## Background
A robot maker sells to machine shops through integrators. It needs a floor-mounted six-axis industrial robot arm for tending machines, handling, polishing and deburring. It plans 600 a year. Its trade is machining and assembly. It has €120,000 for tooling and can't grind gear teeth in its own shop.

## Goals
- Carry 15 kg at 1420 mm reach, measured from the first axis to the wrist's centre. The flange sees 300 N when the load speeds up at 1 g.
- Travel and speed by axis:

| Axis | Travel, degrees | Speed, degrees/s |
|---|---|---|
| J1 | ±170 | 260 |
| J2 | +90, -160 | 255 |
| J3 | +175, -85 | 210 |
| J4 | ±190 | 450 |
| J5 | ±130 | 450 |
| J6 | ±360 | 600 |

- Allow load moments of 42 N m about J4 and J5, and 20 N m about J6.
- Repeat a position within ±0.05 mm.
- Hold any pose when power is lost.
- Stop J1, J2 and J3 mechanically if the controller fails at full speed.
- Cost at most €12,000 to build, without the control cabinet.

## Constraints
- Mass at most 150 kg, so that a shop's small hoist can place it.
- Tool face to ISO 9409-1-50-4-M6.
- Floor plate with four M16 bolts on a 250 mm square.
- The existing cabinet stands apart. It gives three-phase 220 V and 4 kW, and 24 V for brakes.
- Coolant spray and grinding dust: IP65, and IP67 at the wrist.
- No cable or hose may hang outside the moving arm, where machine doors would catch it.

---

**What the brief asks of six joints**

1. **Load cases.** The worst pose is the arm stretched out level. The payload alone, at the flange, then asks 15 × 9.81 × 1.356 m = 200 N m of J2. With the links' own weight I estimate 576 N m at J2 and 222 N m at J3. J1's drive carries no weight moment, but a swing at full reach holds about 880 J.

2. **Splitting the reach.** J2 stands 180 mm out from J1, the upper arm is 580 mm long, and the forearm's line runs 160 mm above J3 for 640 mm. That gives 180 + 580 + √(640² + 160²) = 1420 mm. The offset is needed because J3's motor crosses the arm's middle plane. Without it, J4's drive and cables would run into that motor.

**An arm on one side, with its cables inside**

3. **One upper arm beside the forearm.** The alternative is a fork with two cheeks. J3's motor and cap reach 156 mm left of the middle, so a second cheek would have to stand outside them. It would add mass and put another casting in the way of J3's 260 degrees. A single hollow arm is enough: at its waist it is 109 × 78 mm with 6.5 mm walls, and J2's peak of 1950 N m gives about 1,950,000 / 66,500 mm³ = 29 MPa in bending, where cast A356-T6 bears about 60 in fatigue.

4. **Cables on the axes.** J1 and J4 are hollow, and tubes of 47.6 and 19 mm bore carry the harness through them. At J2 and J3 the motors sit on the axis, so the harness crosses on the other side, through two ducts whose noses turn in the arm's hubs. Hollow reducers there would each need an offset motor and another gear pair or belt. The cost aim decides against them.

**Drives**

5. **Ratios and ratings.** Torques are in N m. "Motor" is rated motor torque times ratio, before losses.

| Axis | Needs | Motor | Reducer rated | Drive rated | Motor rpm at full speed |
|---|---|---|---|---|---|
| J1 | acceleration | 8 × 99 = 792 | 980 | 600 | 4290 |
| J2 | 576 | 8 × 115 = 920 | 784 | 720 | 4888 |
| J3 | 222 | 3.2 × 126 = 403 | 412 | 320 | 4410 |
| J4 | 42 | 1.27 × 75 = 95 | 76 | 51 | 5625 |
| J5 | 42 | 1.27 × 80 = 102 | 44 | 44 | 6000 |
| J6 | 20 | 0.64 × 50 = 32 | 33 | 23 | 5000 |

   J1's 1700 N m peak turns about 85 kg m² at 20 rad/s², so it reaches full speed in 0.23 s.

6. **Cycloidal reducers at J1 to J3, strain wave at J4 to J6.** The size 32 strain wave unit peaks at 216 N m, less than J3 needs just to hold still. In the wrist, low mass and short length count for more. J4's unit is chosen for its bearing: it allows 580 N m of tilt, against an estimated 140 at rest and 280 at 1 g.

7. **J1's gear pair.** The motor stands 90 mm off the axis to leave the bore free, and drives through 24 and 66 teeth of module 2. The mesh has 0.08 mm of play. Divided by 36 in the reducer, that is 0.05 mm at full reach. The case-hardened flanks go to an outside grinder.

**A narrow wrist**

8. **J5's motor sits back in the forearm.** In line with J5, its 120 mm length would start where the reducer ends, 71 mm from the middle, and reach 191 mm out on that side alone. A belt to a motor 212.5 mm behind keeps the whole forearm to 186 mm over its bosses. J6's motor fits inside the wrist body and drives its reducer directly. Its two cables have 400 mm free and wind round J5 like a clock spring.

**Ending the travel**

9. **Stops.** A steel finger under the turret meets a 25 mm pin in a polyurethane bush at 170.9 degrees. The pin bends and is replaced. J2 ends on a cast lug one way and a buffer the other. J3 ends both ways on one buffer, whose steel spigot runs 48 mm into the elbow. J4 to J6 have no hard stops; the controller alone guards their cables.

**Castings against 150 kg and €120,000**

10. **Sand castings.** Thirteen A356 castings share the tooling money, about €9,200 each. That buys patterns and core boxes, but not steel dies for castings of this size. Milling the upper arm from solid would start from about 775 × 222 × 150 mm over its stop lugs and pads, a 70 kg block. Sand casting asks for draft, blended roots, 2 to 3 mm of stock on most machined faces and walls mostly of 4 to 9 mm.

11. **Aluminium turret and base.** Iron weighs 2.6 times as much at equal walls, and the turret is the heaviest moving link. The base doesn't move, but in iron it would weigh 28 kg and take the arm to about 159 kg. In aluminium it weighs about 11. J2's peak bends its drum with only 1,950,000 / 570,000 mm³ = 3.4 MPa. Its deck is 18 mm thick round J1's reducer. Iron would do with 12, as it is 2.4 times as stiff, but (18 / 12)³ / 2.4 = 1.4, so the thicker deck bends less. The stop pin sits 51 mm deep. Up to 59 kN, 22 mm above its seat, may be needed to bend it, and that presses the hole with about 185 MPa; at 31 mm, enough in iron, it would be 385. The castings must be hardened to T6, which isn't in the model yet; a hole in them then bears about 250.

12. **Smaller pieces.** Rings, tubes and flanges are turned. Motor plates are milled or laser cut, sheet covers and marks are laser cut, and gaskets are die cut. One motor cap serves J1 and J2, one forearm cover serves both sides, and four of the six motors are two pairs.

**Keeping coolant out**

13. **Seals.** Lip seals close the turning gaps, O-rings the reducers and the motor faces beside grease, and 1 mm gaskets, squeezed to 0.85, the covers. Only the lower duct's thin lid has a softer sponge. Grease ports, tooling holes in the reducers' grease rooms and the access hole are plugged.

**Making: what must line up**
- Reducer seat and motor pilot at J2 and J3 are finished in one set-up, as are the forearm's two J5 seats.
- A pilot centres each reducer output from J2 to J6, and J1's hub on the base. A diamond pin, relieved toward the pilot's axis, sets the angle.
- Reducer screws whose heads bear on aluminium have hardened washers.

**Assembly**
1. Fit cable tube, seal and stop pin to the base. Bolt the J1 reducer into the turret, lower the turret over the tube and bolt it from below.
2. Fit the J1 motor, then the J2 reducer and motor, then the upper arm.
3. Build the elbow with the J3 drive and hang it on the arm.
4. Join the forearm through J4's reducer, then add J4's plate, motor, belt and guard.
5. Fit the wrist body, J5 drive, bearing stub, J6 drive and tool flange.
6. Pull and clip the harness before each cover goes on. Fill with grease and store the zero positions.

**Service**
- The forearm's harness unplugs behind the rear cover, so J4's belt changes with no contact drawn.
- J6's short cables unplug at both ends.
- The encoder battery comes out with the base's side plate.

**Check against the brief**
- Payload: J2 and J3 met on the estimated loads, at 720 against 576 N m and 320 against 222; a load centred 285 mm from J5, where it makes 42 N m, adds 25 to each need. The 300 N case is to be tested.
- Reach: met, 1420 mm.
- Travel: met. The joints' ranges are the brief's, and the stops lie just beyond, J1's at 170.9 degrees against 170. Cable life at the ends is to be tested.
- Speed: met on J2 to J4 and J6, within the motors' 5000 and 6000 rpm. J1 and J5 are to be tested: J1's reducer turns at 43 rpm, where about 40 is usual for its size, and J5's motor is at its 6000 rpm limit, where about 5600 is usual for its greased reducer, so the suppliers must confirm. If J5's supplier refuses, J5 needs a size 32 reducer at 1:50 and 20:30 pulleys like J4's. It would run at 75 × 50 = 3750 rpm, but the fork and wrist would grow bigger and heavier round it, and the supplier must confirm the rating of a flat one. If J1's supplier refuses 43 rpm, the buyer must say whether 40 × 6 = 240 degrees/s will do.
- Wrist moments: J4 and J6 met, 51 and 23 N m. J5 not yet shown: its 44 N m leaves 2 for the wrist's own weight. With a steel adapter and end ring, the wrist's front end would weigh about 2.9 kg some 84 mm out, and ask 2.4. Both are aluminium, so it weighs about 1.9 kg some 86 mm out, and asks 1.6. J6's motor, the screws and the seal add about 0.2, which makes 42 + 1.6 + 0.2 = 43.8, too close for estimated weights. The real parts must be weighed, and if they ask more than 2, J5 needs a stronger reducer.
- Repeatability: to be tested. The J1 mesh alone takes about ±0.025 mm.
- Holding without power: met. J2's brake holds 15 × 115 = 1725 N m against 601. Those of J3 to J6 hold 630, 112, 120 and 65 against 247, 44, 44 and 20.
- Mechanical stops: to be tested in a full-speed crash. Before that, J3's buffer boss must grow thicker, as it sees up to 180 MPa and sand-cast A356-T6 yields at about 165, and the force on J2's bare lug must be worked out.
- Mass: about 142 kg against 150, but not proven: grease isn't counted and cast walls vary, so the first arm must go on the scales. With an iron base and a steel adapter and end ring at J6 it would be 160; aluminium saves 17 kg at the base, with its thicker deck, and 1 kg at the wrist.
- Tool face and floor bolts: met, with four M6 on a 50 mm circle round a 31.5 mm bore, and four 18 mm holes on a 250 mm square.
- Supply: to be tested over a working cycle. The motors total 7 kW, so they can't all run at rated power at once, and the controller must hold them to 4 kW. The brakes suit the cabinet's 24 V.
- IP65 and IP67: to be tested.
- No outside cables on the moving arm: met for its own, which all run inside. A tool's air and signal lines have no inner way yet; one must be added, or the buyer asked whether any tool needs them.
- Build cost and tooling: not costed; quotes and machining hours at 600 a year are needed before release. Sand casting suits that number. Sand patterns, shared pieces and solid reducers at J2 and J3 help to keep both costs down.
- Gear grinding: met, done outside.
- Casting risk: the floor of the turret's motor tower and the base's deck are heavy places that may hold voids of about 4 cm³, or more in the deck, which is 18 to 24 mm thick as cast over most of its width. The stop pin's boss is another: it is cast solid, 44 mm thick, and a void there would weaken the 9.5 mm of wall on each side of the pin. The first castings are to be sectioned at all three.

design.py (build123d, millimetres) builds the pieces and their assembly, and ends with product, the parts list, where each made piece names the folder of its shop programs. Its other words: bodies: what moves as one, the first standing still; joins: how the copies of a body hold; joints: a tree, each at 0 in the pose drawn; couples: gears, screws, belts and cables; cables: drawn only; order: each copy with the way it comes from, and how far; show: about six seconds of the product at work; stands: false if it is held, hung or bolted down; mounted: what a wall, door or bench holds; in_place: wound, tied or threaded where it sits; yearly: how many are made in a year; spec: the ratings, loads, sizes and flows of such a product; drives: what moves each axis; tools: tool points with their payload; unit: two parts of one bought reducer or screw. Part 1 of 6:

FILE: design.py
"""Six-axis industrial arm: 15 kg payload, 1420 mm reach.

Sizes are in the robot's own frames: x forward, y to its left, z up. The base and the turret have their origin on the
floor, the upper arm on J2, the elbow on J3, the forearm and the wrist where J4, J5 and J6 meet.
"""

import math
from functools import cache
from typing import NamedTuple

from build123d import *


# ---------------------------------------------------------------- axes and pose
SHOULDER_OUT, SHOULDER_HIGH = 180, 430
ARM_LENGTH, ELBOW_OFFSET, FOREARM_LENGTH, FLANGE_OUT = 580, 160, 640, 116
ARM_LEAN, FOREARM_RISE = 26, 18.5  # degrees back from upright, and above level
SHOULDER, J4_LINE, ELBOW_ON_ARM = (SHOULDER_OUT, SHOULDER_HIGH), (0, ELBOW_OFFSET), (0, ARM_LENGTH)
UP, DOWN, FRONT, BACK, LEFT, RIGHT = (0, 0, 1), (0, 0, -1), (1, 0, 0), (-1, 0, 0), (0, 1, 0), (0, -1, 0)


def polar(radius, angle, centre=(0, 0)):
    return centre[0] + radius * math.cos(math.radians(angle)), centre[1] + radius * math.sin(math.radians(angle))


def bolt_circle(d, count, start=None):
    """Evenly spaced spots; unless told, the first lies half a step round."""
    return [polar(d / 2, (180 / count if start is None else start) + 360 * k / count) for k in range(count)]


def corners(w, h, centre=(0, 0)):
    return [(centre[0] + i * w / 2, centre[1] + j * h / 2) for i, j in ((1, -1), (1, 1), (-1, 1), (-1, -1))]


def about(centre, spots):
    return [(centre[0] + u, centre[1] + v, *rest) for u, v, *rest in spots]


def flipped(spots):
    """The same spots, seen from the other side."""
    return [(u, -v) for u, v in spots]


# An outline is a list of circles (u, v, radius), counter-clockwise, joined by their tangents; a hollow arc is negative.
def disc(d, centre=(0, 0)):
    return [(*centre, d / 2)]


def oblong(w, h, r, centre=(0, 0)):
    return [(*c, r) for c in corners(w - 2 * r, h - 2 * r, centre)]


def slot(a, b, width):
    return [(*a, width / 2), (*b, width / 2)]


def turn(outline, angle):
    return [(*polar(v, angle + 90, polar(u, angle)), *rest) for u, v, *rest in outline]


def inset(outline, by):
    return [(u, v, r - by) for u, v, r in outline]


# ---------------------------------------------------------------- shop sizes
STOCK, DRAFT, LEAD_IN, FIT, FLOAT = 3, 1.5, 0.5, 0.04, 0.5  # machining stock, degrees, chamfer, play of a pilot, end play of a second bearing
BEARING_GRIP, LIGHT_GRIP, WIDE_FIT = 0.02, 0.005, 0.08  # bearing seats are N7 in aluminium and K7 in steel; play of the two largest pilots
PLATE, THICK_PLATE = 3.04, 4.76
GASKET, GASKET_GAP = 1, 0.85  # as cut, and as squeezed
SPONGE, SPONGE_GAP = 2, 1.3  # the same for the sponge under the thin lid
CORD, GROOVE_DEPTH, GROOVE_WIDTH = 2, 1.6, 2.7  # O-rings in faces
THIN_CORD, NECK_DEPTH, NECK_WIDTH, STRETCH = 1.5, 1.15, 2, 0.4  # O-rings round pilots
PITCH = {3: 0.5, 4: 0.7, 5: 0.8, 6: 1, 8: 1.25, 10: 1.5, 12: 1.75}
TAP_DRILL = {3: 2.5, 4: 3.3, 5: 4.2, 6: 5, 8: 6.8, 10: 8.5, 12: 10.2}
CLEARANCE = {3: 3.4, 4: 4.5, 5: 5.5, 6: 6.6, 8: 9, 10: 11, 12: 13.5}
HEAD = {3: 5.5, 4: 7, 5: 8.5, 6: 10, 8: 13, 10: 16, 12: 18}
KEY = {3: 2.5, 4: 3, 5: 4, 6: 5, 8: 6, 10: 8, 12: 10}
COUNTERBORE = {3: 6.5, 4: 8, 5: 10, 6: 11, 8: 15, 10: 18, 12: 20}
BUTTON = {3: (5.7, 1.65, 2), 4: (7.6, 2.2, 2.5), 5: (9.5, 2.75, 3)}  # ISO 7380 head, height, key
PLUG_D, PLUG_PITCH, PLUG_LENGTH, PLUG_HEAD = 10, 1, 8, 14  # DIN 908 M10x1
WASHER = {4: (9, 0.8), 5: (10, 1), 6: (12, 1.6), 8: (16, 2), 10: (22, 3), 12: (26, 3)}  # hardened and captive, under reducer screws on aluminium and over slots in it
DOWEL_FIT, TICK, TICK_DEEP = 0.02, 1.587, 2  # a dowel's grip in one piece and play in the other; the zero marks


class Dowel(NamedTuple):
    """ISO 2338. It is pressed so deep into one piece, and slides into the next."""

    d: int
    length: int
    sunk: int


SMALL_DOWEL, DOWEL, LARGE_DOWEL, FINGER_DOWEL, STOP_PIN = Dowel(4, 10, 7), Dowel(5, 14, 8), Dowel(8, 16, 10), Dowel(16, 32, 20), Dowel(25, 80, 51)
# Where a pilot centres two pieces, a diamond pin clocks them: its head bears on two lands and is relieved toward the pilot's axis
DIAMOND_LAND, DIAMOND_FLANK, DIAMOND_NECK, DIAMOND_UNDER = 0.2, 30, 0.8, 0.01  # land over diameter; degrees; the undercut below the head; the head is g6


# ---------------------------------------------------------------- motors and reducers
class Motor(NamedTuple):
    frame: float  # across the flange
    across: float  # over the flange's corners
    flange: float
    pilot: float
    pilot_high: float
    circle: float
    bolt: int
    shaft: float
    shaft_out: float
    stator: float  # lengths from the flange's face, to the end of each
    brake: float
    encoder: float
    plugs: tuple  # how far back the power and the encoder plug stand
    plug: tuple  # their width, and how far their middles stand off the frame
    end_screw: int  # in the shaft

    @property
    def bolts(self):
        return bolt_circle(self.circle, 4)

    @property
    def key(self):
        """DIN 6885, square."""
        return 6 if self.shaft > 17 else 5

    @property
    def keyway(self):
        """From the axis to the floor of the keyway in a hub."""
        return (self.shaft + self.key) / 2 - 0.2

    @property
    def shoulder(self):
        return self.pilot_high + 1

    @property
    def ring(self):
        """The bore of the O-ring in its face, where that closes a grease room."""
        return self.pilot + (4 if self.bolt > 4 else 2)


MAIN_MOTOR = Motor(130, 163, 12, 110, 6, 145, 8, 22, 40, 135, 175, 205, (110, 110), (24, 11), 6)
ELBOW_MOTOR = Motor(80, 104, 8, 70, 3, 90, 6, 19, 35, 150, 172, 195, (128, 128), (18, 11), 6)
WRIST_MOTOR = Motor(60, 77, 9, 50, 3, 70, 4, 14, 30, 84, 104, 120, (62, 62), (12, 7), 5)
FLANGE_MOTOR = Motor(60, 77, 9, 50, 3, 70, 4, 14, 25, 71, 86, 100, (48.5, 48.5), (16, 1), 4)  # one low socket, on the axis of J5, takes both its cables
PLUG_LONG, PLUG_GAP = 22, 4  # of the angled plugs
CABLE = {1: 13, 2: 13, 3: 9, 4: 6, 5: 6, 6: 6, "encoder": 5, "earth": 3}  # across the power cable of each axis, and the others
STRAP_AT, STRAP_WIDTH, STRAP_THICK = 73, 7.6, 1.6  # ties both cables to a main motor, ahead of its plugs


class Cycloid(NamedTuple):
    """A solid cycloidal reducer. z = 0 is the face on the housing; its output looks toward -z."""

    flange: float
    flange_thick: float
    body: float
    nose_end: float
    output: float
    output_end: float
    case_bolts: list
    case_size: int
    output_bolts: list
    output_size: int
    dowel: tuple
    cranks: float  # the circle of the bores by which grease passes the output
    rings: tuple  # the bores of the output's O-rings: the one inside its screws keeps grease in, the one outside keeps water out
    guard: float
    motor: Motor
    motor_face: float


J2_OUTLET_ANGLE = -28  # the output's screws stand in three groups, and the grease outlet passes between two of them
J2_OUTPUT_BOLTS = [polar(58, J2_OUTLET_ANGLE + gap + 24 * k) for gap in (0, 120, 240) for k in (1, 2, 3, 4)]
J2_GEAR = Cycloid(220, 27, 180, 57, 150, 64, bolt_circle(200, 16), 8, J2_OUTPUT_BOLTS, 10, polar(58, J2_OUTLET_ANGLE + 120), 66, (94, 138), 220, MAIN_MOTOR, 36)
J3_GEAR = Cycloid(160, 29, 124, 53, 100, 59, bolt_circle(142, 12), 6, bolt_circle(72, 9, 0), 10, polar(36, 20), 40, (52, 88), 168, ELBOW_MOTOR, 31)
SPIGOT, GREASE_BORE, GEAR_SUNK = 10, 8, 6  # of both cases in their housings; of the ways for grease; the input gear's end, short of the case's
J1_RATIO, J2_RATIO, J3_RATIO, J4_RATIO, J5_RATIO, J6_RATIO = 36, 115, 126, 50, 80, 50

J1_HUB, J1_CASE, J1_HIGH, J1_FLANGE, J1_INPUT, J1_BORE = 170, 272, 85, 25, 90, 56
J1_HUB_BOLTS, J1_GEAR_BOLTS, J1_DOWEL_AT, J1_INLET, J1_INLET_RING = bolt_circle(128, 8), bolt_circle(74, 6), (64, 0), (0, 65), 10
J1_CIRCLE = 256
J1_TOP_BOLTS = [polar(J1_CIRCLE / 2, a) for a in (-85, -70, -55, 50, 190, 205, 220)]
J1_UNDER_BOLTS = [polar(J1_CIRCLE / 2, a) for a in (-125, -105, -25, 0, 25, 75, 95, 145, 165)]
# Each ground gear is 0.04 thin. The mesh's 0.08 of play is 7 seconds of arc at J1, and 0.05 at full reach.
MODULE, PINION_TEETH, WHEEL_TEETH, BACKLASH, J1_MOTOR_ANGLE = 2, 24, 66, 0.04, 120
J1_MOTOR_AT = polar(MODULE * (PINION_TEETH + WHEEL_TEETH) / 2, J1_MOTOR_ANGLE)
WHEEL_AT, WHEEL_WIDTH, WHEEL_RECESS, PINION_AT, PINION_WIDTH, PINION_LENGTH = 236, 16, 2, 237, 17, 36

# Each strain wave unit is screwed down at faces and flanges outside its gear.
# J4 is a hollow unit of size 32, chosen for its bearing, which allows 580 N m of tilt: forearm and payload ask 140 at rest, and 280 at 1 g.
J4_CASE, J4_NECK, J4_OUTPUT, J4_INPUT, J4_NECK_AT, J4_FLANGE_AT, J4_OUTPUT_END, J4_INPUT_BACK, J4_RING = 110, 125, 142, 50, 12, 33, 44, 26, 120
J4_CASE_BOLTS = [polar(48, quarter + a) for quarter in range(0, 360, 90) for a in (30, 60)]
J4_OUTPUT_BOLTS, J4_DOWEL_AT = bolt_circle(134, 16), (66, 0)
# One of its case screws lies on the line to the motor, so that the belt's strands pass between the heads
J5_FLANGE, J5_FLANGE_THICK, J5_BODY, J5_OUTPUT, J5_OUTPUT_END, J5_SPIGOT, J5_INPUT, J5_INPUT_END = 107, 7, 86, 66, 23, 22, 20, 16.5
J5_CASE_BOLTS, J5_OUTPUT_BOLTS, J5_PULLEY_BOLTS, J5_DOWEL_AT = bolt_circle(96, 8, 0), bolt_circle(34, 10), bolt_circle(11.5, 4, 0), (25.5, 0)
J5_OUTPUT_RING, J5_CAP_RING = 59, 76
# J6 is a long cup unit of size 20: 38 long, and 45.5 with its hub.
J6_FLANGE, J6_FLANGE_THICK, J6_NOSE, J6_NOSE_END, J6_OUTPUT, J6_OUTPUT_END, J6_TAIL, J6_TAIL_LONG, J6_WEB = 96, 8, 78, 21, 62, 24, 70, 14, 2.5
J6_CASE_BOLTS, J6_OUTPUT_BOLTS, J6_DOWEL_AT = bolt_circle(88, 8), bolt_circle(21, 6), polar(22, 135)

# HTD 5M belts, 9 wide: 230 long at J4, 575 at J5
BELT_PITCH, BELT_WIDTH, BELT_BACK, PITCH_LINE, SMALL_TEETH, LARGE_TEETH = 5, 9, 1.6, 0.57, 20, 30
GAP_RADIUS, TIP_RADIUS, TIP_APART, TOOTH_DEPTH = 1.6, 0.48, 4.2, 2.2  # the HTD 5M groove: a round root, flared flanks, and round tips with their centres so far apart
PULLEY_FACE, J4_CENTRES, J5_CENTRES = 10.5, 52, 212.5
SMALL_PULLEY, LARGE_PULLEY = (teeth * BELT_PITCH / math.pi - 2 * PITCH_LINE for teeth in (SMALL_TEETH, LARGE_TEETH))

# ---------------------------------------------------------------- base
DRUM, DRUM_FOOT, BASE_TOP = 300, 293, 213
FOOT, FOOT_THICK, FOOT_CORNER, FOOT_RELIEF, RELIEF_WIDTH = 300, 18, 20, 7, 136
FLOOR_BOLTS, FLOOR_HOLE, FLOOR_SEAT, FLOOR_SEAT_AT = corners(250, 250), 18, 34, 16.5  # for M16 and its washer
FLOOR_PINS, FLOOR_PIN = [(138, 95), (-138, -95)], 10  # H7, for two pins in the floor plate
SIDE_BOSSES, SIDE_BOSS, SIDE_BOSS_OUT, BLEND = [(-75, 152), (75, 152)], 31, 158, 6
BOX_BACK, BOX_HALF, BOX_LOW, BOX_HIGH = -224, 90, 22, 183
BOX_MIDDLE = (0, (BOX_LOW + BOX_HIGH) / 2)
SIDE_PLATE_AT, SIDE_FACE, SIDE_PLATE, SIDE_WINDOW = (-174, 106), -91, oblong(78, 110, 6), oblong(56, 90, 8)
SIDE_PLATE_BOLTS, SIDE_THICK, BACK_THICK = corners(66, 98), 7.94, 9.53  # both plates are thick enough for blind threads
DECK_LOW, DECK_TOP, BASE_WALL = 121, 140, 9
TOOLING_CIRCLE, TOOLING_HOLE, WEB_SUNK = 92, 8, 7  # the base and the upper arm are screwed to their fixtures through sunk webs
BOTTOM_SEAT, BOTTOM_PLATE, BOTTOM_OPENING, BOTTOM_BOLTS = 8, 266, 238, bolt_circle(252, 16)
BACK_PLATE, BACK_WINDOW = oblong(172, 152, 8), oblong(144, 122, 10)
BACK_BOLTS = [(y, z) for y in (-79, 0, 79) for z in (-68, 0, 68) if y or z]
POWER_SIZE, SIGNAL_SIZE = 130, 83  # between the screws of a connector: sizes 24 B and 10 B
CONNECTORS = {POWER_SIZE: (45, 0), SIGNAL_SIZE: (-45, -9)}
# The battery and its board sit on the inside of the side plate, and come out with it
BOARD, BOARD_THICK, BOARD_AT, BOARD_BOLTS, SPACER = (44, 28), 1.6, (0, -28), corners(36, 20), 3
BOARD_HOLE, BOARD_PLUG_AT, PLUG_PINS = 3.2, 10, 2.5  # two JST XH plugs
BATTERY, BATTERY_HIGH, BATTERY_TAB, BATTERY_AT, BATTERY_BOLTS = (52, 32), 17, 2, (0, 16), [(0, -21), (0, 21)]
POST_END, CLIP_POST, EARTH_POST = 79, (-84, -23.5), (-84, 31)  # under the deck
J1_TUBE, J1_TUBE_BORE, J1_TUBE_SEAT, J1_TUBE_TOP = 53.975, 47.625, 51, 272
J1_SEAL, BASE_SEAL = (52, 68, 8), (J1_CASE, 288, 8)  # on the cable tube, and on the reducer's flange
DRAIN_AT, DRAIN, J1_INLET_LEVEL = (-22, 141), 8, 128  # in the drum's left side
# J1 ends on a soft steel pin in a polyurethane bush. A crash at full speed (880 J) bends the pin, which is then replaced: it gives at 31 to 59 kN,
# which puts 42 kN at most on the finger's far screw, an M10 of grade 12.9 that is proof against 56
STOP_PIN_AT, STOP_PIN_SEAT, STOP_BUSH, STOP_BUSH_BORE, STOP_BOSS = (-170, 0), 180, 34, 24, oblong(52, 62, 4, (-166, 150))

# ---------------------------------------------------------------- turret
TURRET_LOW, RIM_TOP, RIM_SEAT = 215, 252, 248
J1_FACE = DECK_TOP + J1_HIGH
HOUSE, HOUSE_TOP, TURRET_WALL, CHAMBER, CHAMBER_TOP, TURRET_FLOOR = 190, 338, 8, 224, 258, 270
J1_MOTOR_FACE, TOWER_TOP = 280, 354
J2_FACE, J2_BAND, BARREL_END, CAP_D, CAP_LIP = -58, -45, 64, 214, 187
J2_MOTOR_FACE = J2_FACE + J2_GEAR.motor_face
# rows: level, then from and to across, from and to along the mould's pull, corner radius
NECK_ROWS = [(246, 20, 146, -68, 68, 52), (262, 20, 156, -58, 58, 42), (282, 24, 172, -54, 54, 34), (304, 36, 192, -53, 53, 32),
             (326, 52, 228, -53, 53, 32), (345, 68, 248, -53, 53, 32), (372, 92, 254, -53, 53, 32)]
LUG_ROWS = [(231, 93, 139, -115, -56, 12), (256, 99, 139, -115, -76, 10), (282, 106, 139, -115, -90, 7), (309, 114, 139, -115, -97, 5)]
NECK_RIB, NECK_RIB_OUT = slot((130, 286), (141, 278), 9), -60
BLOCK_FRONT, BLOCK_WIDTH, BLOCK_SEAT, BLOCK_TOP = 185, 72, 240, 274
STOP_LONG, STOP_HIGH, STOP_THICK, FINGER_WIDTH, STOP_BOLTS = 31.75, 44.45, 20, 20, [(0, -24), (0, 24)]
STOP_AT = (BLOCK_FRONT - STOP_LONG / 2, 0)
DUCT_BOSS_AT, DUCT_BOSS_END, DUCT_FOOT, DUCT_WAY = (-45, 288), -185, oblong(70, 79, 10), oblong(46, 54, 16)
DUCT_BOLTS, DUCT_DOWELS = corners(54, 63), [(0, -33), (0, 33)]
BUFFER, BUFFER_HIGH, BUFFER_SEAT, J2_BUFFER_AT, J2_BUFFER_LEVEL = 44, 25, 7, (-57, -158), 346  # its screw lies 10 under the face that is struck
MARK_LEVEL, MARK_FROM, MARK_TO, MARK_WIDTH, MARK_BOLTS = 545, -12, -115, 18, [(0, -40), (0, -22)]  # its notch meets a tick on the upright arm
J1_OUTLET_LEVEL, J2_PORT_LEVEL, J2_PORT_TILT, PLUG_SUNK = 265, -38, 22.5, 2  # grease goes in on one side of each reducer and out on the other
DIMPLE_AT, DIMPLE_TILT = -51, 18  # in the band next to the J2 reducer


class Cap(NamedTuple):
    rim: float
    end: float
    length: float
    corner: float
    circle: float
    groove: float
    size: int

    @property
    def bolts(self):
        return bolt_circle(self.circle, 6)


MOTOR_CAP, ELBOW_CAP, CAP_WALL, CAP_SEAT = Cap(CAP_D, 194, 160, 22, 199, 10.5, 5), Cap(154, 142, 93, 16, 142, 9, 4), 5, 7

# ---------------------------------------------------------------- upper arm
ARM_PARTING, ARM_WALL = -158, 6
ARM_ROWS = [(20, -100, 107, -207, -119, 12), (60, -86, 104, -207, -119, 12), (96, -72, 97, -207, -119, 12),
            (136, -59, 90, -207, -119, 12), (190, -48, 78, -207, -121, 12), (236, -45, 70, -208, -125, 12),
            (290, -47, 63, -213, -132, 12), (375, -52, 57, -222, -144, 12), (430, -57, 56, -226, -149, 12),
            (480, -64, 61, -226, -150, 12), (530, -72, 74, -226, -150, 12), (566, -79, 80, -226, -150, 12)]
ARM_PADS, ARM_PAD_HOLES, ARM_PAD_WIDTH = [((10, 186), -214), ((0, 423), -230)], [(-27.5, 0), (27.5, 0)], 18
ARM_PLUG_TILT, ARM_PLUG_AT, ZERO_PIN_TILT, ZERO_PIN_AT = -J2_OUTLET_ANGLE, -160, -29, -168
J2_OUTLET, J3_OUTLET_AT, J3_MARK_ANGLE, TOOLING_ANGLE = polar(36, J2_OUTLET_ANGLE), -158, 140, J2_OUTLET_ANGLE + 45
J2_DOG, J2_DOG_END = turn(oblong(45, 25, 2, (-14, 138)), -ARM_LEAN), -80
J3_DOG, J3_DOG_END = [(48, 463, 4), (48, 488, 4), (*ELBOW_ON_ARM, -91), (-69, 513, 4), (-82, 497, 4), (-52, 455, 4)], -110


class Hub(NamedTuple):
    """One end of the upper arm, with the ring that closes it and the duct's nose that turns in the ring."""

    centre: tuple
    d: float
    inner: float
    outer: float
    gear: Cycloid
    output: float  # the level of the reducer's output face
    bolt_seat: float
    ring: float
    ring_face: float
    ring_bolts: list
    collar: float  # on the ring, round the duct's nose
    opening: float
    seal: tuple
    web: float  # the sunk middle of the reducer's seat


J3_FACE, RING_THICK, RING_DEEP, RING_PILOT, LEDGE, COLLAR_HIGH = -93, 4, 15, 5, 12, 5
LOWER_HUB = Hub((0, 0), 220, -117, -206, J2_GEAR, J2_FACE - J2_GEAR.output_end, -138, 184, -202, bolt_circle(171, 10), 110, 160, (80, 100, 10), 90)
UPPER_HUB = Hub(ELBOW_ON_ARM, 168, -148, -225, J3_GEAR, J3_FACE - J3_GEAR.output_end, -165, 146, -223, bolt_circle(134, 10), 102, 120, (60, 80, 8), 48)

# ---------------------------------------------------------------- cable ducts
DUCT_WALL, NOSE_WALL, DUCT_BLEND = 5, 8, 40
SLEEVE_WALL, SLEEVE_LONG = 2.5, 22  # each nose wears a hardened sleeve, on which its seal runs
LOWER_DUCT = [(0, 0, 55), (-215, 55, -158.5), (-250, -112.5, 10), (-250, -171.5, 10), (-197, 88, 270)]  # about J2
LOWER_ROOM = [(0, 0, 50), (-215, 55, -163.5), (-228, -130, 20), (-226, -155, 20), (-197, 88, 264.5)]
LOWER_LID = [(0, 0, 45), (-215, 55, -175), (-70, -101, 33), (-197, 88, 260)]
LOWER_LID_BOLTS = [(-16, 35), (37, -9), (-5, -80), (-70, -127), (-88, -79), (-50, -24)]
LID_LAND, LID_FRAME = 11, 16.5  # the lid is screwed down on metal, and its sponge lies in a rebate inside the screws
LOWER_OUT, LOWER_IN, LOWER_TAIL, LOWER_BOLT_SEAT = -277, -211, -243, -232
LOWER_SLOPE, LOWER_PAD, LOWER_PAD_HIGH = (-118, -200), [(-168, -120), (-146, -158)], 3
LOWER_FOOT_AT = (DUCT_BOSS_AT[0] - SHOULDER_OUT, DUCT_BOSS_AT[1] - SHOULDER_HIGH)
UPPER_DUCT = [(0, 0, 52), (300, -35, -248), (96, 166, 33), (270, -80, 333)]  # about J3
UPPER_TUBE = [(100, 144, 15), (96, 166, 31), (78, 151, 15)]  # its rear corner stays off the arm while the J3 buffer is squeezed
UPPER_LID_BOLTS = [(82, 181), (116, 158), (94, 124), (60, 66), (38, -15), (-40, 10), (-17, 73), (28, 133)]
UPPER_OUT, UPPER_IN, UPPER_LID_THICK, UPPER_LID_BOSS, UPPER_FLANGE_THICK = -283, -231, 7, 22, 10
ELBOW_PAD_AT, ELBOW_PAD_FACE, ELBOW_PAD, ELBOW_PAD_BOLTS = (84, 162), -77, oblong(88, 88, 9), corners(70, 70)
ELBOW_WINDOW, ACCESS_AT, ACCESS_LEVEL = oblong(52, 50, 14), about(ELBOW_PAD_AT, ELBOW_PAD_BOLTS)[3], -238  # a driver passes to that screw
ELBOW_PAD_DOWELS = [(-20, 37.5), (20, -37.5)]
# cable clips: the loop's middle, the way of the cables in degrees, the level of the seat
CLIP_BORE, BASE_CLIP_BORE, WRIST_CLIP_BORE, CLIP_WIDTH, CLIP_BAND, CLIP_THICK, CLIP_TAB = 22, 31, 11, 12, 1.5, 2, 8
LOWER_CLIP, ARM_CLIP, UPPER_CLIP, WRIST_CLIP = ((-46, -84), 230, -226), ((-18, 65), 105, -153), ((38, 100), 62, -242), ((-112, 0), 0, -64)
ARM_EARTH_AT, LUG_THICK, LUG_LONG = polar(72, J2_OUTLET_ANGLE + 84), 1.5, 18
BUSH, BUSH_LONG, BUSH_HEAD, J4_BUNDLE = 19.05, 6, 2, 13.5  # split rubber bushes grip the cables on both sides of J4

# ---------------------------------------------------------------- elbow
ELBOW_BARREL, ELBOW_END, ELBOW_LIP, ELBOW_WALL, ELBOW_BLEND = 157, 62, 132, 6, 8
ELBOW_ROOM = 136  # round the J3 motor; it leaves a wall that feeds the lip
J3_MOTOR_FACE = J3_FACE + J3_GEAR.motor_face
ELBOW_BACK, J4_SEAM, J4_SEAT, J4_WALL = -82, 204, 164, 150
ELBOW_ROWS = [(ELBOW_BACK, 64, 228, -65, 65, 33), (0, 63, 237, -68, 65, 33), (45, 62, 241, -74, 65, 33), (100, 70, 242, -75, 74, 33),
              (145, 80, 242, -75, 75, 38), (178, 84, 239, -75.5, 75.5, 58), (J4_SEAM + STOCK, 85, 235, -75, 75, 73)]
WEB_ROWS = [(-25, -58, 66, -64, 54, 30), (10, -62, 88, -69, 57, 38), (40, -52, 108, -71, 59, 45), (62, -42, 135, -71, 60, 52),
            (80, -40, 166, -70, 61, 57), (95, -40, 192, -69, 61, 60), (116, -40, 196, -66, 61, 60)]
TOP_BOSSES, TOP_BOSS_LEVEL = corners(56, 104, (122, 0)), 247
J3_BUFFER_AT, J3_BUFFER_LEVEL, J4_PORT, J4_PORT_LEVEL, J3_PORT = (97, 72), -108, (157, 0), 80, (-74, 0)
# The elbow's buffer is struck from the side, with 33 kN at full speed. Its steel spigot runs through the whole boss into the wall, and takes
# two fifths of the 1390 N m at the start of the blend; with the screw's pull on it, the boss is then under 180 MPa
CORE, CORE_SUNK, CORE_SEAT, CORE_PAD, BUFFER_BOSS = 24, 48, 17, 22, 34
J4_MARK, J4_MARK_FACE, J4_MARK_BOLTS, MARK_THICK = oblong(13, 25, 1.5), -78, [(1, -7.5), (1, 7.5)], 1.9
REAR_LEAN, REAR_FACE, REAR_AT, REAR_COVER, REAR_RIM, REAR_DEEP = 27, -97, (0, 121), oblong(129, 191, 36), 11, 45  # the back leans forward
REAR_BOLTS = [*corners(117, 50), (0, 90), (0, -90)]
J4_MOTOR_FACE, J4_PLATE_THICK, J4_PLATE_BOLTS = 10, 9.53, [(42, 0), (0, 42), (-42, 0)]
J4_PLATE_DOWELS, J4_CABLES_AT = [(42, -11), (-42, -11)], (36, 26)  # seen from behind
# The forearm's harness is one of its own, and plugs in on the J4 plate, just inside the rear cover. Its four slim plugs pass the J4 tube,
# the belt guard and the belt one after another, so that it is fitted finished and the belt is changed with no contact drawn
ELBOW_PLUG, ELBOW_PLUG_PITCH, ELBOW_SOCKET_LONG, ELBOW_PLUG_OUT, ELBOW_PLUG_TAB = 9, 10.5, 21, 9, 22
ELBOW_PLUG_TURN = math.degrees(math.atan2(*J4_CABLES_AT[::-1]))
ELBOW_PLUG_BOLT = polar(ELBOW_PLUG_TAB, ELBOW_PLUG_TURN + 90, J4_CABLES_AT)
J4_PLATE = [(24, -73, 9), (42, 0, 9), (*J4_CABLES_AT, -15), (*ELBOW_PLUG_BOLT, 6), (13, 58, -10), (0, 42, 9), (-42, 0, 9), (-24, -73, 9)]
# A guard stands between the belt drive and the slack of the wrist's cables
BELT_GUARD = [(12, -64, 14), (34, -45, 7), (*J4_CABLES_AT, 14), (12, 35, 7), (0, 0, 33), (-34, -45, 7), (-12, -64, 14)]
GUARD_BOLTS, GUARD_SPACER, GUARD_THICK = [(34, -45), (12, 35), (-34, -45)], 28, 1.9
J4_BEARING, J4_BEARING_AT, J4_SEAL, J4_SEAL_AT = (30, 42, 7), 2.5, (J4_NECK, J4_OUTPUT + 1, 13), J4_SEAM - 25
J4_PILOT, J4_ROOM, J4_WALL_BORE, J4_BACK_FACE = 6, J4_NECK + 6, 80, 108  # the elbow's bores round the reducer
J4_SHAFT, J4_SHAFT_BORE, J4_SHAFT_FROM, J4_SHAFT_TO, J4_SHAFT_FLAT, J4_FLAT_WIDE = 31.75, 25.4, -21, 160, 0.6, 7.938
J4_TUBE, J4_TUBE_BORE, J4_TUBE_SEAT, J4_TUBE_FROM = 22.225, 19.05, 21, -33
J4_DOG, J4_DOG_PLAY, J4_DOG_LONG, J4_SLOT_DEEP, J4_LAND = 8, 0.08, 4, 8, 6  # dogs drive the reducer, and a short land lets the shaft's end find its place
J4_PULLEY_SET_AT, J4_PULLEY_HUB, SHRINK = -6, 12, 0.06  # the pulley is shrunk on, and its set screw bears on a flat
BELT_AT, END_PLAY = 20.8, 0.5  # from the motor's flange; a shaft ends so far short of its pulley's face
BELT_WASHER, END_WASHER = (5.3, 35, 1.5), (5.3, 20, 1.5)  # they clamp the keyed pulleys to the motors' shoulders
PULLEY_FLANGE, PULLEY_FLANGE_THICK = 52, 1.2  # flanges, hubs and the belt washer keep each belt in from both sides

# ---------------------------------------------------------------- forearm and wrist
FOREARM_BACK, FOREARM_WALL, BACK_WALL = J4_SEAM + 1 - FOREARM_LENGTH, 6, 19
HALF_HIGH, HALF_WIDE, SIDE, COVER_BACK, COVER_EDGE, COVER_WALL = 66, 88, 72, -315, 14, 4
FOREARM_ROWS = [(FOREARM_BACK - STOCK, -75, 75, -75, 75, 74), (-415, -76.5, 76.5, -74, 74, 68), (-380, -80.5, 80.5, -71, 71, 50),
                (-345, -86, 86, -67.5, 67.5, 28), (COVER_BACK + 1, -89, 89, -HALF_HIGH, HALF_HIGH, 15)]
FORK_HALF, FORK_ROOT, FORK_CORNER, PIVOT_BOSS, PIVOT_HALF = 57, -125, 35, 130, 53
FORK_SEAM, FORK_SEAM_DEEP, FORK_SEAM_ANGLE = 4, 1, 130  # a cast line across the root of the left cheek
COVER_BOLTS = [(x, z) for x in (-295, -216, -131, -55) for z in (-57, 57)] + [polar(59, a) for a in (-80, 0, 80)]
COVER_NOTCH, COVER_BOLT_SEAT, COVER_BOSSES, COVER_BOSS_OUT = 7.938, 81.5, corners(45, 80, (-92.5, 0)), 93
CHEEK_FLOOR, BAY_HALF, BAY_BACK = 64, 50, -298  # the bays under the covers
J5_MOTOR_AT, J5_MOTOR_FACE, J5_PLATE, J5_PLATE_BOLTS = (-J5_CENTRES, 0), 49, oblong(84, 95, 7), corners(60, 82)
J5_BEARING, J5_BEARING_AT, J5_SEAL = (40, 52, 7), -38, (45, 55, 4)
STUB_PILOT, STUB_FLANGE, STUB_BORE, STUB_BOLTS = 57, 78, 34, bolt_circle(68, 6)  # seal and bearing pass the pilot's hole
# The J5 input's bearing lies inside the pulley, under the belt, and takes the wave generator's thrust both ways: its outer ring stands between
# the cap's lip and a snap ring, and its inner ring between the shaft's shoulder and the pulley's hub
J5_INPUT_BEARING, J5_INPUT_BEARING_AT, J5_INPUT_SEAL, J5_INPUT_SEAL_AT = (17, 26, 5), 9, (J5_INPUT, 28, 4), 2.5
BEARING_CAP, BEARING_CAP_THICK, BEARING_BOSS, BEARING_LIP, SNAP_RING, SNAP_GROOVE = 104, 2, 33, 1.2, (24, 27.2, 1.2), 1.3
J5_SCREW_WAY, J5_SCREW_SEAT, J5_BEARING_RELIEF = 44.5, 36.2, 48  # in the wrist body
J6_SOCKET, J6_PLUG_BOLTS, J6_PLUG_FOOT, J6_PLUG_HOOD, J6_PLUG_END = oblong(16, 28, 7), [(0, -10.5), (0, 10.5)], 4, 14, -50  # the plug passes the stub
J6_PLUG_NOSE = [(4.5, -4.5, 1), (4.5, 4.5, 1), (-4.5, 3, 1), (-4.5, -3, 1)]  # its taper keys it
J5_LOOP, J5_CURL, J5_LOOP_LEVEL = 45, 18, -77  # J6's cables wind and unwind about J5 in the right cheek
WRIST_PLUG, WRIST_PLUG_AT, WRIST_PLUG_BOLT = (36, 30, 14), (-154, 0), (28, 10.5)  # joins J6's short wrist cables to the forearm's harness
J5_MARK_AT, J5_MARK_TOP = (19, -60), 67
WRIST_BARREL, WRIST_HALF, WRIST_NOSE, WRIST_FRONT, WRIST_BORE = 130, 51.5, 101, 68.5, 79
J6_MOTOR_FACE, J6_FACE, END_RING_FROM, J6_SEAL = FLANGE_MOTOR.plugs[0], 74, 78.5, (68, 82, 7)
END_RING, END_RING_TO, END_RING_BOLTS = 110, 106, bolt_circle(104.5, 4)
J5_CASE_NECK, STUB_NECK, ADAPTER_NECK, J6_NOSE_NECK = -5, -5, -4, 17  # levels of the wrist's O-rings
TOOL_SPIGOT, TOOL_BORE, TOOL_DEEP, TOOL_CIRCLE, TOOL_PIN, TOOL_PIN_ANGLE = 63, 31.5, 6, 50, 6, 45  # ISO 9409-1-50-4-M6
FLANGE_POCKET, FLANGE_FLOOR, SEALING_CAP = 30, -13, 2  # the flange's own screws lie under a cap in its bore


# ================================================================ sketches and features
def across(way, level=0, u=0, v=0):
    """The plane square to an axis, with (y, z), (x, z) or (x, y) as its own two axes."""
    if way[0]:
        return Plane((level, u, v), (0, 1, 0), (1, 0, 0))
    return Plane((u, level, v), (1, 0, 0), (0, -1, 0)) if way[1] else Plane((u, v, level))


def on(way, level, centre=(0, 0)):
    """The place of a piece whose z looks that way."""
    return Plane(across(way, level, *centre).origin, (0, way[0], 0) if way[0] else (1, 0, 0), way).location


def wrap(outline):
    """The wire round an outline's circles."""
    if len(outline) == 1:
        return Wire.make_circle(outline[0][2], Plane((*outline[0][:2], 0)))
    pairs = list(zip(outline, outline[1:] + outline[:1]))
    normals = [math.degrees(math.atan2(b[1] - a[1], b[0] - a[0]) - math.acos((a[2] - b[2]) / math.dist(a[:2], b[:2]))) for a, b in pairs]
    edges = []
    for (a, b), before, after in zip(pairs, normals[-1:] + normals, normals):
        turn = (after - before) % 360 - 360 * (a[2] < 0)
        if a[2]:
            edges.append(Edge.make_three_point_arc(*(polar(a[2], before + turn * k / 2, a) for k in range(3))))
        edges.append(Edge.make_line(polar(a[2], after, a), polar(b[2], after, b)))
    return Wire(edges)


def profile(points):
    """A closed line through points (u, v); a third figure rounds that corner."""
    bends = []
    for before, at, after in zip(points[-1:] + points, points, points[1:] + points[:1]):
        p = Vector(at[:2])
        a, b = (Vector(before[:2]) - p).normalized(), (Vector(after[:2]) - p).normalized()
        r, half = at[2] if len(at) > 2 else 0, math.radians(a.get_angle(b)) / 2
        bends.append((p + a * (r / math.tan(half)), p + (a + b).normalized() * (r / math.sin(half) - r), p + b * (r / math.tan(half))) if r else (p,))
    edges = []
    for bend, following in zip(bends, bends[1:] + bends[:1]):
        edges += [Edge.make_three_point_arc(*bend)] if len(bend) > 1 else []
        edges.append(Edge.make_line(bend[-1], following[0]))
    return Face(Wire(edges))


def prism(way, start, end, outline, draft=0):
    """An outline carried from one level to another, narrowing by its draft."""
    first = across(way, start) * wrap(outline)
    if draft:
        return Solid.make_loft([first, across(way, end) * wrap(inset(outline, abs(end - start) * math.tan(math.radians(draft))))], ruled=True)
    return Solid.extrude(Face(first), across(way, end).origin - across(way, start).origin)


def round_body(way, points, centre=(0, 0)):
    """Points (radius, level) turned about an axis."""
    return on(tuple(map(abs, way)), 0, centre) * Solid.revolve(Plane.XZ * profile(points), 360, Axis.Z)


def pad(way, start, end, outline, draft=0, mode=Mode.ADD):
    add(prism(way, start, end, outline, draft), mode=mode)


def spin(way, points, centre=(0, 0), mode=Mode.ADD):
    place = on(tuple(map(abs, way)), 0, centre)
    revolve(place * (Plane.XZ * profile(points)), Axis(place.position, way), mode=mode)


def eased(rows, count):
    """Rows at even steps, on curves that pass through the given ones and never overshoot them."""
    rates = [[(v - u) / (b[0] - a[0]) for u, v in zip(a, b)] for a, b in zip(rows, rows[1:])]
    slopes = [rates[0], *([2 * p * q / (p + q) if p * q > 0 else 0 for p, q in zip(a, b)] for a, b in zip(rates, rates[1:])), rates[-1]]
    for i in range(count):
        level = rows[0][0] + (rows[-1][0] - rows[0][0]) * i / (count - 1)
        k = max(j for j in range(len(rows) - 1) if rows[j][0] <= level + 1e-9)
        h = rows[k + 1][0] - rows[k][0]
        t = (level - rows[k][0]) / h
        yield [(1 + 2 * t) * (1 - t) ** 2 * a + t * (1 - t) ** 2 * h * p + t * t * (3 - 2 * t) * b + t * t * (t - 1) * h * q
               for a, b, p, q in zip(rows[k], rows[k + 1], slopes[k], slopes[k + 1])]


def section(u0, u1, v0, v1, r, parting=None, far_r=None):
    """A rounded box whose sides lean in from the mould's parting, which lies at that v."""
    lean = 0 if parting is None else math.tan(math.radians(DRAFT))
    far_r = far_r or r
    low, high = (r + lean * ((parting or 0) - v0 - r), v0 + r, r), (far_r + lean * (v1 - far_r - (parting or 0)), v1 - far_r, far_r)
    ridge = [] if parting is None else [(0, parting, 0)]
    return [(u1 - d, v, k) for d, v, k in (low, *ridge, high)] + [(u0 + d, v, k) for d, v, k in (high, *ridge, low)]


def flowing(way, rows, parting=None, wall=0, far_r=None, swap=False, count=12):
    """A smooth body through rows, or the room inside its wall. swap: the rows give the plane's second axis first."""
    wires = []
    for level, u0, u1, v0, v1, r in eased(rows, count):
        outline = section(u0 + wall, u1 - wall, v0 + wall, v1 - wall, max(r - wall, 4), parting, far_r)
        wires.append(across(way, level) * wrap([(v, u, k) for u, v, k in outline[::-1]] if swap else outline))
    return Solid.make_loft(wires)


def rows_between(rows, start, end):
    return [row for row in eased(rows, 1 + round(rows[-1][0] - rows[0][0])) if start - 0.01 <= row[0] <= end + 0.01]


def blend(builder, radius):
    """Rounds the root of the feature that was added last."""
    fillet([e for e in builder.edges(Select.NEW) if e.geom_type == GeomType.BSPLINE], radius)


def edges_at(shape, way, level):
    k = [abs(c) for c in way].index(1)
    return [e for e in shape.edges() if all(abs(tuple(e @ t)[k] - level) < 0.01 for t in (0, 0.3, 0.7, 1))]


class Flat(NamedTuple):
    """A milled face: all that stands over it inside the outline goes, up to "top". It looks toward "way"."""

    name: str
    way: tuple
    level: float
    top: float
    outline: list
    walls: bool = False  # the outline is a wall, and the cutter stays inside it
    lead_in: bool = False  # its mouth, at "top", is chamfered
    island: float = 0  # a round spigot is left standing in the middle
    tilt: float = 0  # the whole feature is turned about y
    behind: float = 0  # it looks the other way, and is cut through a bore of this size
    stage: str = ""  # "rough" or "finish", where a seat is cut in two set-ups; "flanks", where a slot is a fit

    def solids(self):
        if self.lead_in:
            (*centre, r), out = self.outline[0], sum(self.way)
            mouth = [(r, self.top - out * LEAD_IN), (r + LEAD_IN, self.top), (0, self.top)]
            return [round_body(self.way, [(0, self.level), (r, self.level), *mouth], centre)]
        solid = Rot(0, self.tilt, 0) * prism(self.way, self.level, self.top, self.outline)
        return [solid - prism(self.way, self.level, self.top, disc(self.island, self.outline[0][:2])) if self.island else solid]


def seat(name, way, level, top, d, centre=(0, 0), lead_in=True):
    return Flat(name, way, level, top, disc(d, centre), True, lead_in)


def in_line(name, way, level, top, d, centre=(0, 0)):
    """A through seat, roughed from its own side and finished from the other, in one set-up with the seat that it lines up with."""
    return [seat(name, way, level, top, d, centre)._replace(stage="rough"), Flat(name, tuple(-c for c in way), top, level, disc(d, centre), True, stage="finish")]


def tick(way, face, start, end, deep=TICK_DEEP, over=0):
    """A zero mark, cut from its end to its start."""
    return Flat("zero mark", way, face - sum(way) * deep, face + sum(way) * over, slot(start, end, TICK), True)


class Holes(NamedTuple):
    """Holes that open toward "way" at a level: drilled, tapped, reamed, or sunk with a flat floor."""

    name: str
    way: tuple
    level: float
    spots: list
    d: float
    depth: float
    kind: str = "drill"
    drilled: float = 0  # depth of the drill, where it isn't the usual one
    pitch: float = 0
    tilt: float = 0  # the whole feature is turned about y
    point: float = 140  # of the drill, in degrees

    @property
    def lead(self):
        return self.pitch or PITCH[self.d]

    @property
    def drill(self):
        return {"tap": self.d - self.pitch if self.pitch else TAP_DRILL.get(self.d), "ream": round(self.d) - (0.2 if self.d < 13 else 0.5)}.get(self.kind, self.d)

    @property
    def drill_depth(self):
        return self.drilled or self.depth + (2 * self.lead if self.kind == "tap" else 1 if self.kind == "ream" else 0)

    def solids(self):
        tip = 0 if self.kind == "flat" else self.drill / 2 / math.tan(math.radians(self.point / 2))
        points = [(0, 0), (self.d / 2, 0), (self.d / 2, -self.depth)]
        if self.drill != self.d:
            points += [(self.drill / 2, -deep) for deep in sorted({self.depth, self.drill_depth})]
        hole = round_body(UP, [*points, (0, -self.drill_depth - tip)])
        return [Rot(0, self.tilt, 0) * on(self.way, self.level, spot) * hole for spot in self.spots]

    def threads(self):
        ends = [[list(across(self.way, self.level - sum(self.way) * deep, *spot).origin) for deep in (0, self.depth)] for spot in self.spots]
        return [{"male": False, "d": self.d, "pitch": self.lead, "from": a, "to": b} for a, b in ends] if self.kind == "tap" else []


def tapped(name, way, level, spots, size, depth, drilled=0):
    return Holes(name, way, level, spots, size, depth, "tap", drilled)


def clear(name, way, level, spots, size, depth):
    return Holes(name, way, level, spots, CLEARANCE[size], depth)


def sunk(name, way, level, floor, spots, size):
    return Holes(name, way, level, spots, COUNTERBORE[size], abs(level - floor), "flat")


def washer_seats(name, way, level, floor, spots, size):
    return Holes(name, way, level, spots, WASHER[size][0] + 1, abs(level - floor), "flat")


def tight(name, way, level, spots, dowel):
    return Holes(name, way, level, spots, dowel.d - DOWEL_FIT, dowel.sunk, "ream")


def free(name, way, level, spots, dowel):
    return Holes(name, way, level, spots, dowel.d + DOWEL_FIT, dowel.length - dowel.sunk + 0.5, "ream")


def grease_way(name, way, level, spot, depth, tilt=0):
    """A drilled way that a taper plug closes."""
    return Holes(name, way, level, [spot], PLUG_D, PLUG_LENGTH + 4, "tap", depth, PLUG_PITCH, tilt)


def port(name, way, level, spot, depth, tilt=0, sunk_by=10):
    """A spot face and the thread for a screw plug."""
    return [Holes(name + " spot face", way, level + sum(way) * sunk_by, [spot], PLUG_HEAD + 4, sunk_by, "flat", tilt=tilt),
            Holes(name, way, level, [spot], PLUG_D, PLUG_LENGTH + 2, "tap", depth, PLUG_PITCH, tilt)]


def machine(cuts):
    """Takes milled faces and holes off the part that is being built."""
    for cut in cuts:
        if getattr(cut, "stage", "") != "finish":
            add(cut.solids(), mode=Mode.SUBTRACT)


def clip_screw(clip, bore=CLIP_BORE):
    centre, angle, _ = clip
    return polar(bore / 2 + CLIP_TAB, angle - 90, centre)


# ================================================================ castings: the outside, the cored room, the machining
@cache
def base_outside():
    lean = math.tan(math.radians(DRAFT - 0.4)) * FOOT / 2
    with BuildPart() as drum:
        spin(UP, [(0, 5), (DRUM / 2 - 1, 5), (DRUM / 2 - 1, FOOT_THICK + 1), (DRUM_FOOT / 2, FOOT_THICK + 6, 6), (DRUM / 2, BASE_TOP - 23),
                  (DRUM / 2, BASE_TOP + STOCK), (0, BASE_TOP + STOCK)])
        add([prism(LEFT, side * 100, side * (SIDE_BOSS_OUT + 2), disc(SIDE_BOSS + 6, spot), 3) for side in (-1, 1) for spot in SIDE_BOSSES])
        blend(drum, BLEND)
    with BuildPart() as base:
        pad(UP, -2 * STOCK, 2 * FOOT_THICK, section(-FOOT / 2 - 2, FOOT / 2 + 2, -FOOT / 2, FOOT / 2, FOOT_CORNER, 0))
        wedge = [(-FOOT / 2 - 1, -2), (0, -2 - lean), (FOOT / 2 + 1, -2), (FOOT / 2 + 1, FOOT_THICK), (0, FOOT_THICK + lean), (-FOOT / 2 - 1, FOOT_THICK)]
        extrude(Plane.YZ * profile(wedge), FOOT, both=True, mode=Mode.INTERSECT)
        add(drum.part)
        box = section(BOX_LOW - 1, BOX_HIGH + 1, -BOX_HALF, BOX_HALF, 12, 0)
        pad(BACK, -80, BOX_BACK - STOCK, [(y, z, r) for z, y, r in box[::-1]])
        pad(RIGHT, -BOX_HALF + 5, SIDE_FACE - STOCK, about(SIDE_PLATE_AT, inset(SIDE_PLATE, -1)), DRAFT)
        for side in (-1, 1):
            pad(LEFT, 0, side * BOX_HALF, oblong(60, 24, 3, (29 - FOOT / 2, BOX_LOW + 2)), 1.1)  # joins the box to the foot
    return base.part

@cache
def base_inside():
    """Under the deck lie the cables and over it the reducer."""
    low, high = DRUM_FOOT / 2 - BASE_WALL, DRUM / 2 - BASE_WALL - 2
    with BuildPart() as room:
        pad(BACK, -100, BOX_BACK + 12, oblong(2 * (BOX_HALF - BASE_WALL), BOX_HIGH - BOX_LOW - 2 * BASE_WALL, 10, BOX_MIDDLE))
        pad(UP, DECK_LOW - 10, BASE_TOP, disc(DRUM - 2), mode=Mode.SUBTRACT)
        spin(UP, [(0, -20), (BOTTOM_OPENING / 2, -20), (BOTTOM_OPENING / 2, 22), (low, 22, 6), (low, DECK_LOW - 2, 6),
                  (J1_TUBE_SEAT / 2 - STOCK, DECK_LOW - 2), (J1_TUBE_SEAT / 2 - STOCK, DECK_TOP + STOCK),
                  *((TOOLING_CIRCLE / 2 + r, z) for r, z in ((-10, DECK_TOP + STOCK), (-9, DECK_TOP - WEB_SUNK), (9, DECK_TOP - WEB_SUNK), (10, DECK_TOP + STOCK))), (J1_HUB / 2 + 8, DECK_TOP + STOCK),
                  (J1_HUB / 2 + 16, DECK_TOP - 3), (high, DECK_TOP - 3, 8), (high, BASE_TOP + 20), (0, BASE_TOP + 20)])
        pad(BACK, BOX_BACK + 14, BOX_BACK - 20, about(BOX_MIDDLE, BACK_WINDOW))
        pad(RIGHT, -BOX_HALF + 14, SIDE_FACE - 20, about(SIDE_PLATE_AT, SIDE_WINDOW))
        for post in (CLIP_POST, EARTH_POST):
            pad(UP, POST_END - 2, DECK_LOW + 6, disc(12, post), mode=Mode.SUBTRACT)
        pad(LEFT, -22, 22, STOP_BOSS, mode=Mode.SUBTRACT)
    return room.part


BASE_TOOLING = Holes("tooling holes", UP, DECK_TOP - WEB_SUNK, bolt_circle(TOOLING_CIRCLE, 8, 0), TOOLING_HOLE, 16)
J1_INLET_WAY = grease_way("J1 grease inlet", LEFT, DRUM / 2, (J1_INLET[0], J1_INLET_LEVEL), DRUM / 2 - J1_INLET[1] + 2)
BASE_CUTS = [
    Flat("foot", DOWN, 0, -7, oblong(330, 330, 8)),
    Flat("relief along", DOWN, FOOT_RELIEF, 0, oblong(400, RELIEF_WIDTH, 8), True),
    Flat("relief across", DOWN, FOOT_RELIEF, 0, oblong(RELIEF_WIDTH, 400, 8), True),
    seat("bottom plate recess", DOWN, BOTTOM_SEAT, 0, BOTTOM_PLATE + 2, lead_in=False),
    washer_seats("reducer screw seats", DOWN, DECK_LOW - 3, DECK_LOW, J1_HUB_BOLTS, 12),
    tapped("bottom plate", DOWN, BOTTOM_SEAT, BOTTOM_BOLTS, 5, 8),
    Holes("post ends", DOWN, POST_END - 3, [CLIP_POST, EARTH_POST], 13, 3, "flat"),
    tapped("clip and earth", DOWN, POST_END, [CLIP_POST, EARTH_POST], 4, 8),
    Holes("floor bolts", DOWN, 0, FLOOR_BOLTS, FLOOR_HOLE, FOOT_THICK + 3),
    Holes("floor pins", DOWN, 0, FLOOR_PINS, FLOOR_PIN, 11, "ream"),
    Flat("top", UP, BASE_TOP, BASE_TOP + 7, disc(DRUM + 6)),
    seat("reducer seat", UP, DECK_TOP, DECK_TOP + STOCK, J1_HUB + FIT),
    seat("cable tube seat", UP, DECK_LOW - 3, DECK_TOP, J1_TUBE_SEAT),
    seat("seal seat", UP, BASE_TOP - BASE_SEAL[2], BASE_TOP, BASE_SEAL[1]),
    Flat("stop pin seat", UP, STOP_PIN_SEAT, STOP_PIN_SEAT + 6, disc(STOP_BUSH + 2, STOP_PIN_AT), True),
    tick(UP, BASE_TOP, (0, DRUM / 2 - 1), (0, DRUM / 2 + 4)),
    clear("reducer screws", UP, DECK_TOP, J1_HUB_BOLTS, 12, DECK_TOP - DECK_LOW + 1),
    tight("reducer dowel", UP, DECK_TOP, [J1_DOWEL_AT], LARGE_DOWEL),
    tight("stop pin", UP, STOP_PIN_SEAT, [STOP_PIN_AT], STOP_PIN),
    Holes("grease way", UP, DECK_TOP, [J1_INLET], GREASE_BORE, DECK_TOP - J1_INLET_LEVEL),
    Holes("floor bolt seats", UP, FOOT_THICK + 2, FLOOR_BOLTS, FLOOR_SEAT, FOOT_THICK + 2 - FLOOR_SEAT_AT, "flat"),
    J1_INLET_WAY,
    Holes("drain", LEFT, DRUM / 2, [DRAIN_AT], DRAIN, 22),
    Flat("connector plate face", BACK, BOX_BACK, BOX_BACK - 7, oblong(190, 172, 8, BOX_MIDDLE)),
    tapped("connector plate", BACK, BOX_BACK, about(BOX_MIDDLE, BACK_BOLTS), 5, 7),
    Flat("side plate face", RIGHT, SIDE_FACE, SIDE_FACE - STOCK - 1, about(SIDE_PLATE_AT, inset(SIDE_PLATE, -5)), True),
    tapped("side plate", RIGHT, SIDE_FACE, about(SIDE_PLATE_AT, SIDE_PLATE_BOLTS), 4, 6.3, 7.4),
    *[cut for way in (RIGHT, LEFT) for cut in (
        *(Flat("lifting boss", way, way[1] * SIDE_BOSS_OUT, way[1] * (SIDE_BOSS_OUT + 3), disc(SIDE_BOSS + 4, spot), True) for spot in SIDE_BOSSES),
        tapped("lifting bosses", way, way[1] * SIDE_BOSS_OUT, SIDE_BOSSES, 12, 20))],
]


def make_base():
    with BuildPart() as base:
        add(base_outside())
        add(base_inside(), mode=Mode.SUBTRACT)
        machine([BASE_TOOLING, *BASE_CUTS])
    return base.part


@cache
def turret_outside():
    with BuildPart() as turret:
        spin(UP, [(0, TURRET_LOW - STOCK), (DRUM / 2 - 0.5, TURRET_LOW - STOCK), (DRUM / 2, LUG_ROWS[0][0]), (DRUM / 2 - 0.5, RIM_TOP, 2), (HOUSE / 2 + 2, RIM_TOP, 8),
                  (HOUSE / 2 - 1, HOUSE_TOP, 20), (0, HOUSE_TOP)])
        add(flowing(UP, NECK_ROWS, count=10))
        spin(LEFT, [(0, J2_FACE - STOCK), (J2_GEAR.flange / 2, J2_FACE - STOCK), (J2_GEAR.flange / 2, J2_BAND), (J2_GEAR.flange / 2 + 0.8, J2_BAND + 0.8),
                    (CAP_D / 2, BARREL_END + STOCK), (0, BARREL_END + STOCK)], SHOULDER)
        spin(UP, [(0, RIM_TOP - 5), (CAP_D / 2 + 2.5, RIM_TOP - 5, 14), (CAP_D / 2, TOWER_TOP + STOCK), (0, TOWER_TOP + STOCK)], J1_MOTOR_AT)
        pad(RIGHT, 0, DUCT_BOSS_END - STOCK, about(DUCT_BOSS_AT, DUCT_FOOT))
        pad(UP, HOUSE_TOP - 16, J2_BUFFER_LEVEL + 2, disc(BUFFER - 4, J2_BUFFER_AT), 3)
        add(flowing(UP, LUG_ROWS, count=6))
        pad(RIGHT, -44, NECK_RIB_OUT, NECK_RIB, 3)
        pad(UP, BLOCK_SEAT - STOCK, BLOCK_TOP, oblong(70, BLOCK_WIDTH, 4, (BLOCK_FRONT - 35, 0)))
        pad(UP, MARK_LEVEL - 12, MARK_LEVEL + 2, oblong(20, 36, 4, (SHOULDER_OUT, -30)), 3)
    return turret.part


def motor_room(floor, end, d=CAP_D - 2 * TURRET_WALL, lip=CAP_LIP):
    """The profile of the room round a motor, with a lip for the cap's screws."""
    return [(0, floor), (d / 2, floor, 5), (d / 2, end - 24), (lip / 2, end - 16), (lip / 2, end + 20), (0, end + 20)]


GEAR_CHAMBER = [(CHAMBER / 2, J1_FACE - STOCK), (CHAMBER / 2, RIM_TOP - 11, 5), (HOUSE / 2 - TURRET_WALL, RIM_TOP - 11, 5), (HOUSE / 2 - TURRET_WALL, CHAMBER_TOP, 5), (J1_BORE / 2, CHAMBER_TOP)]
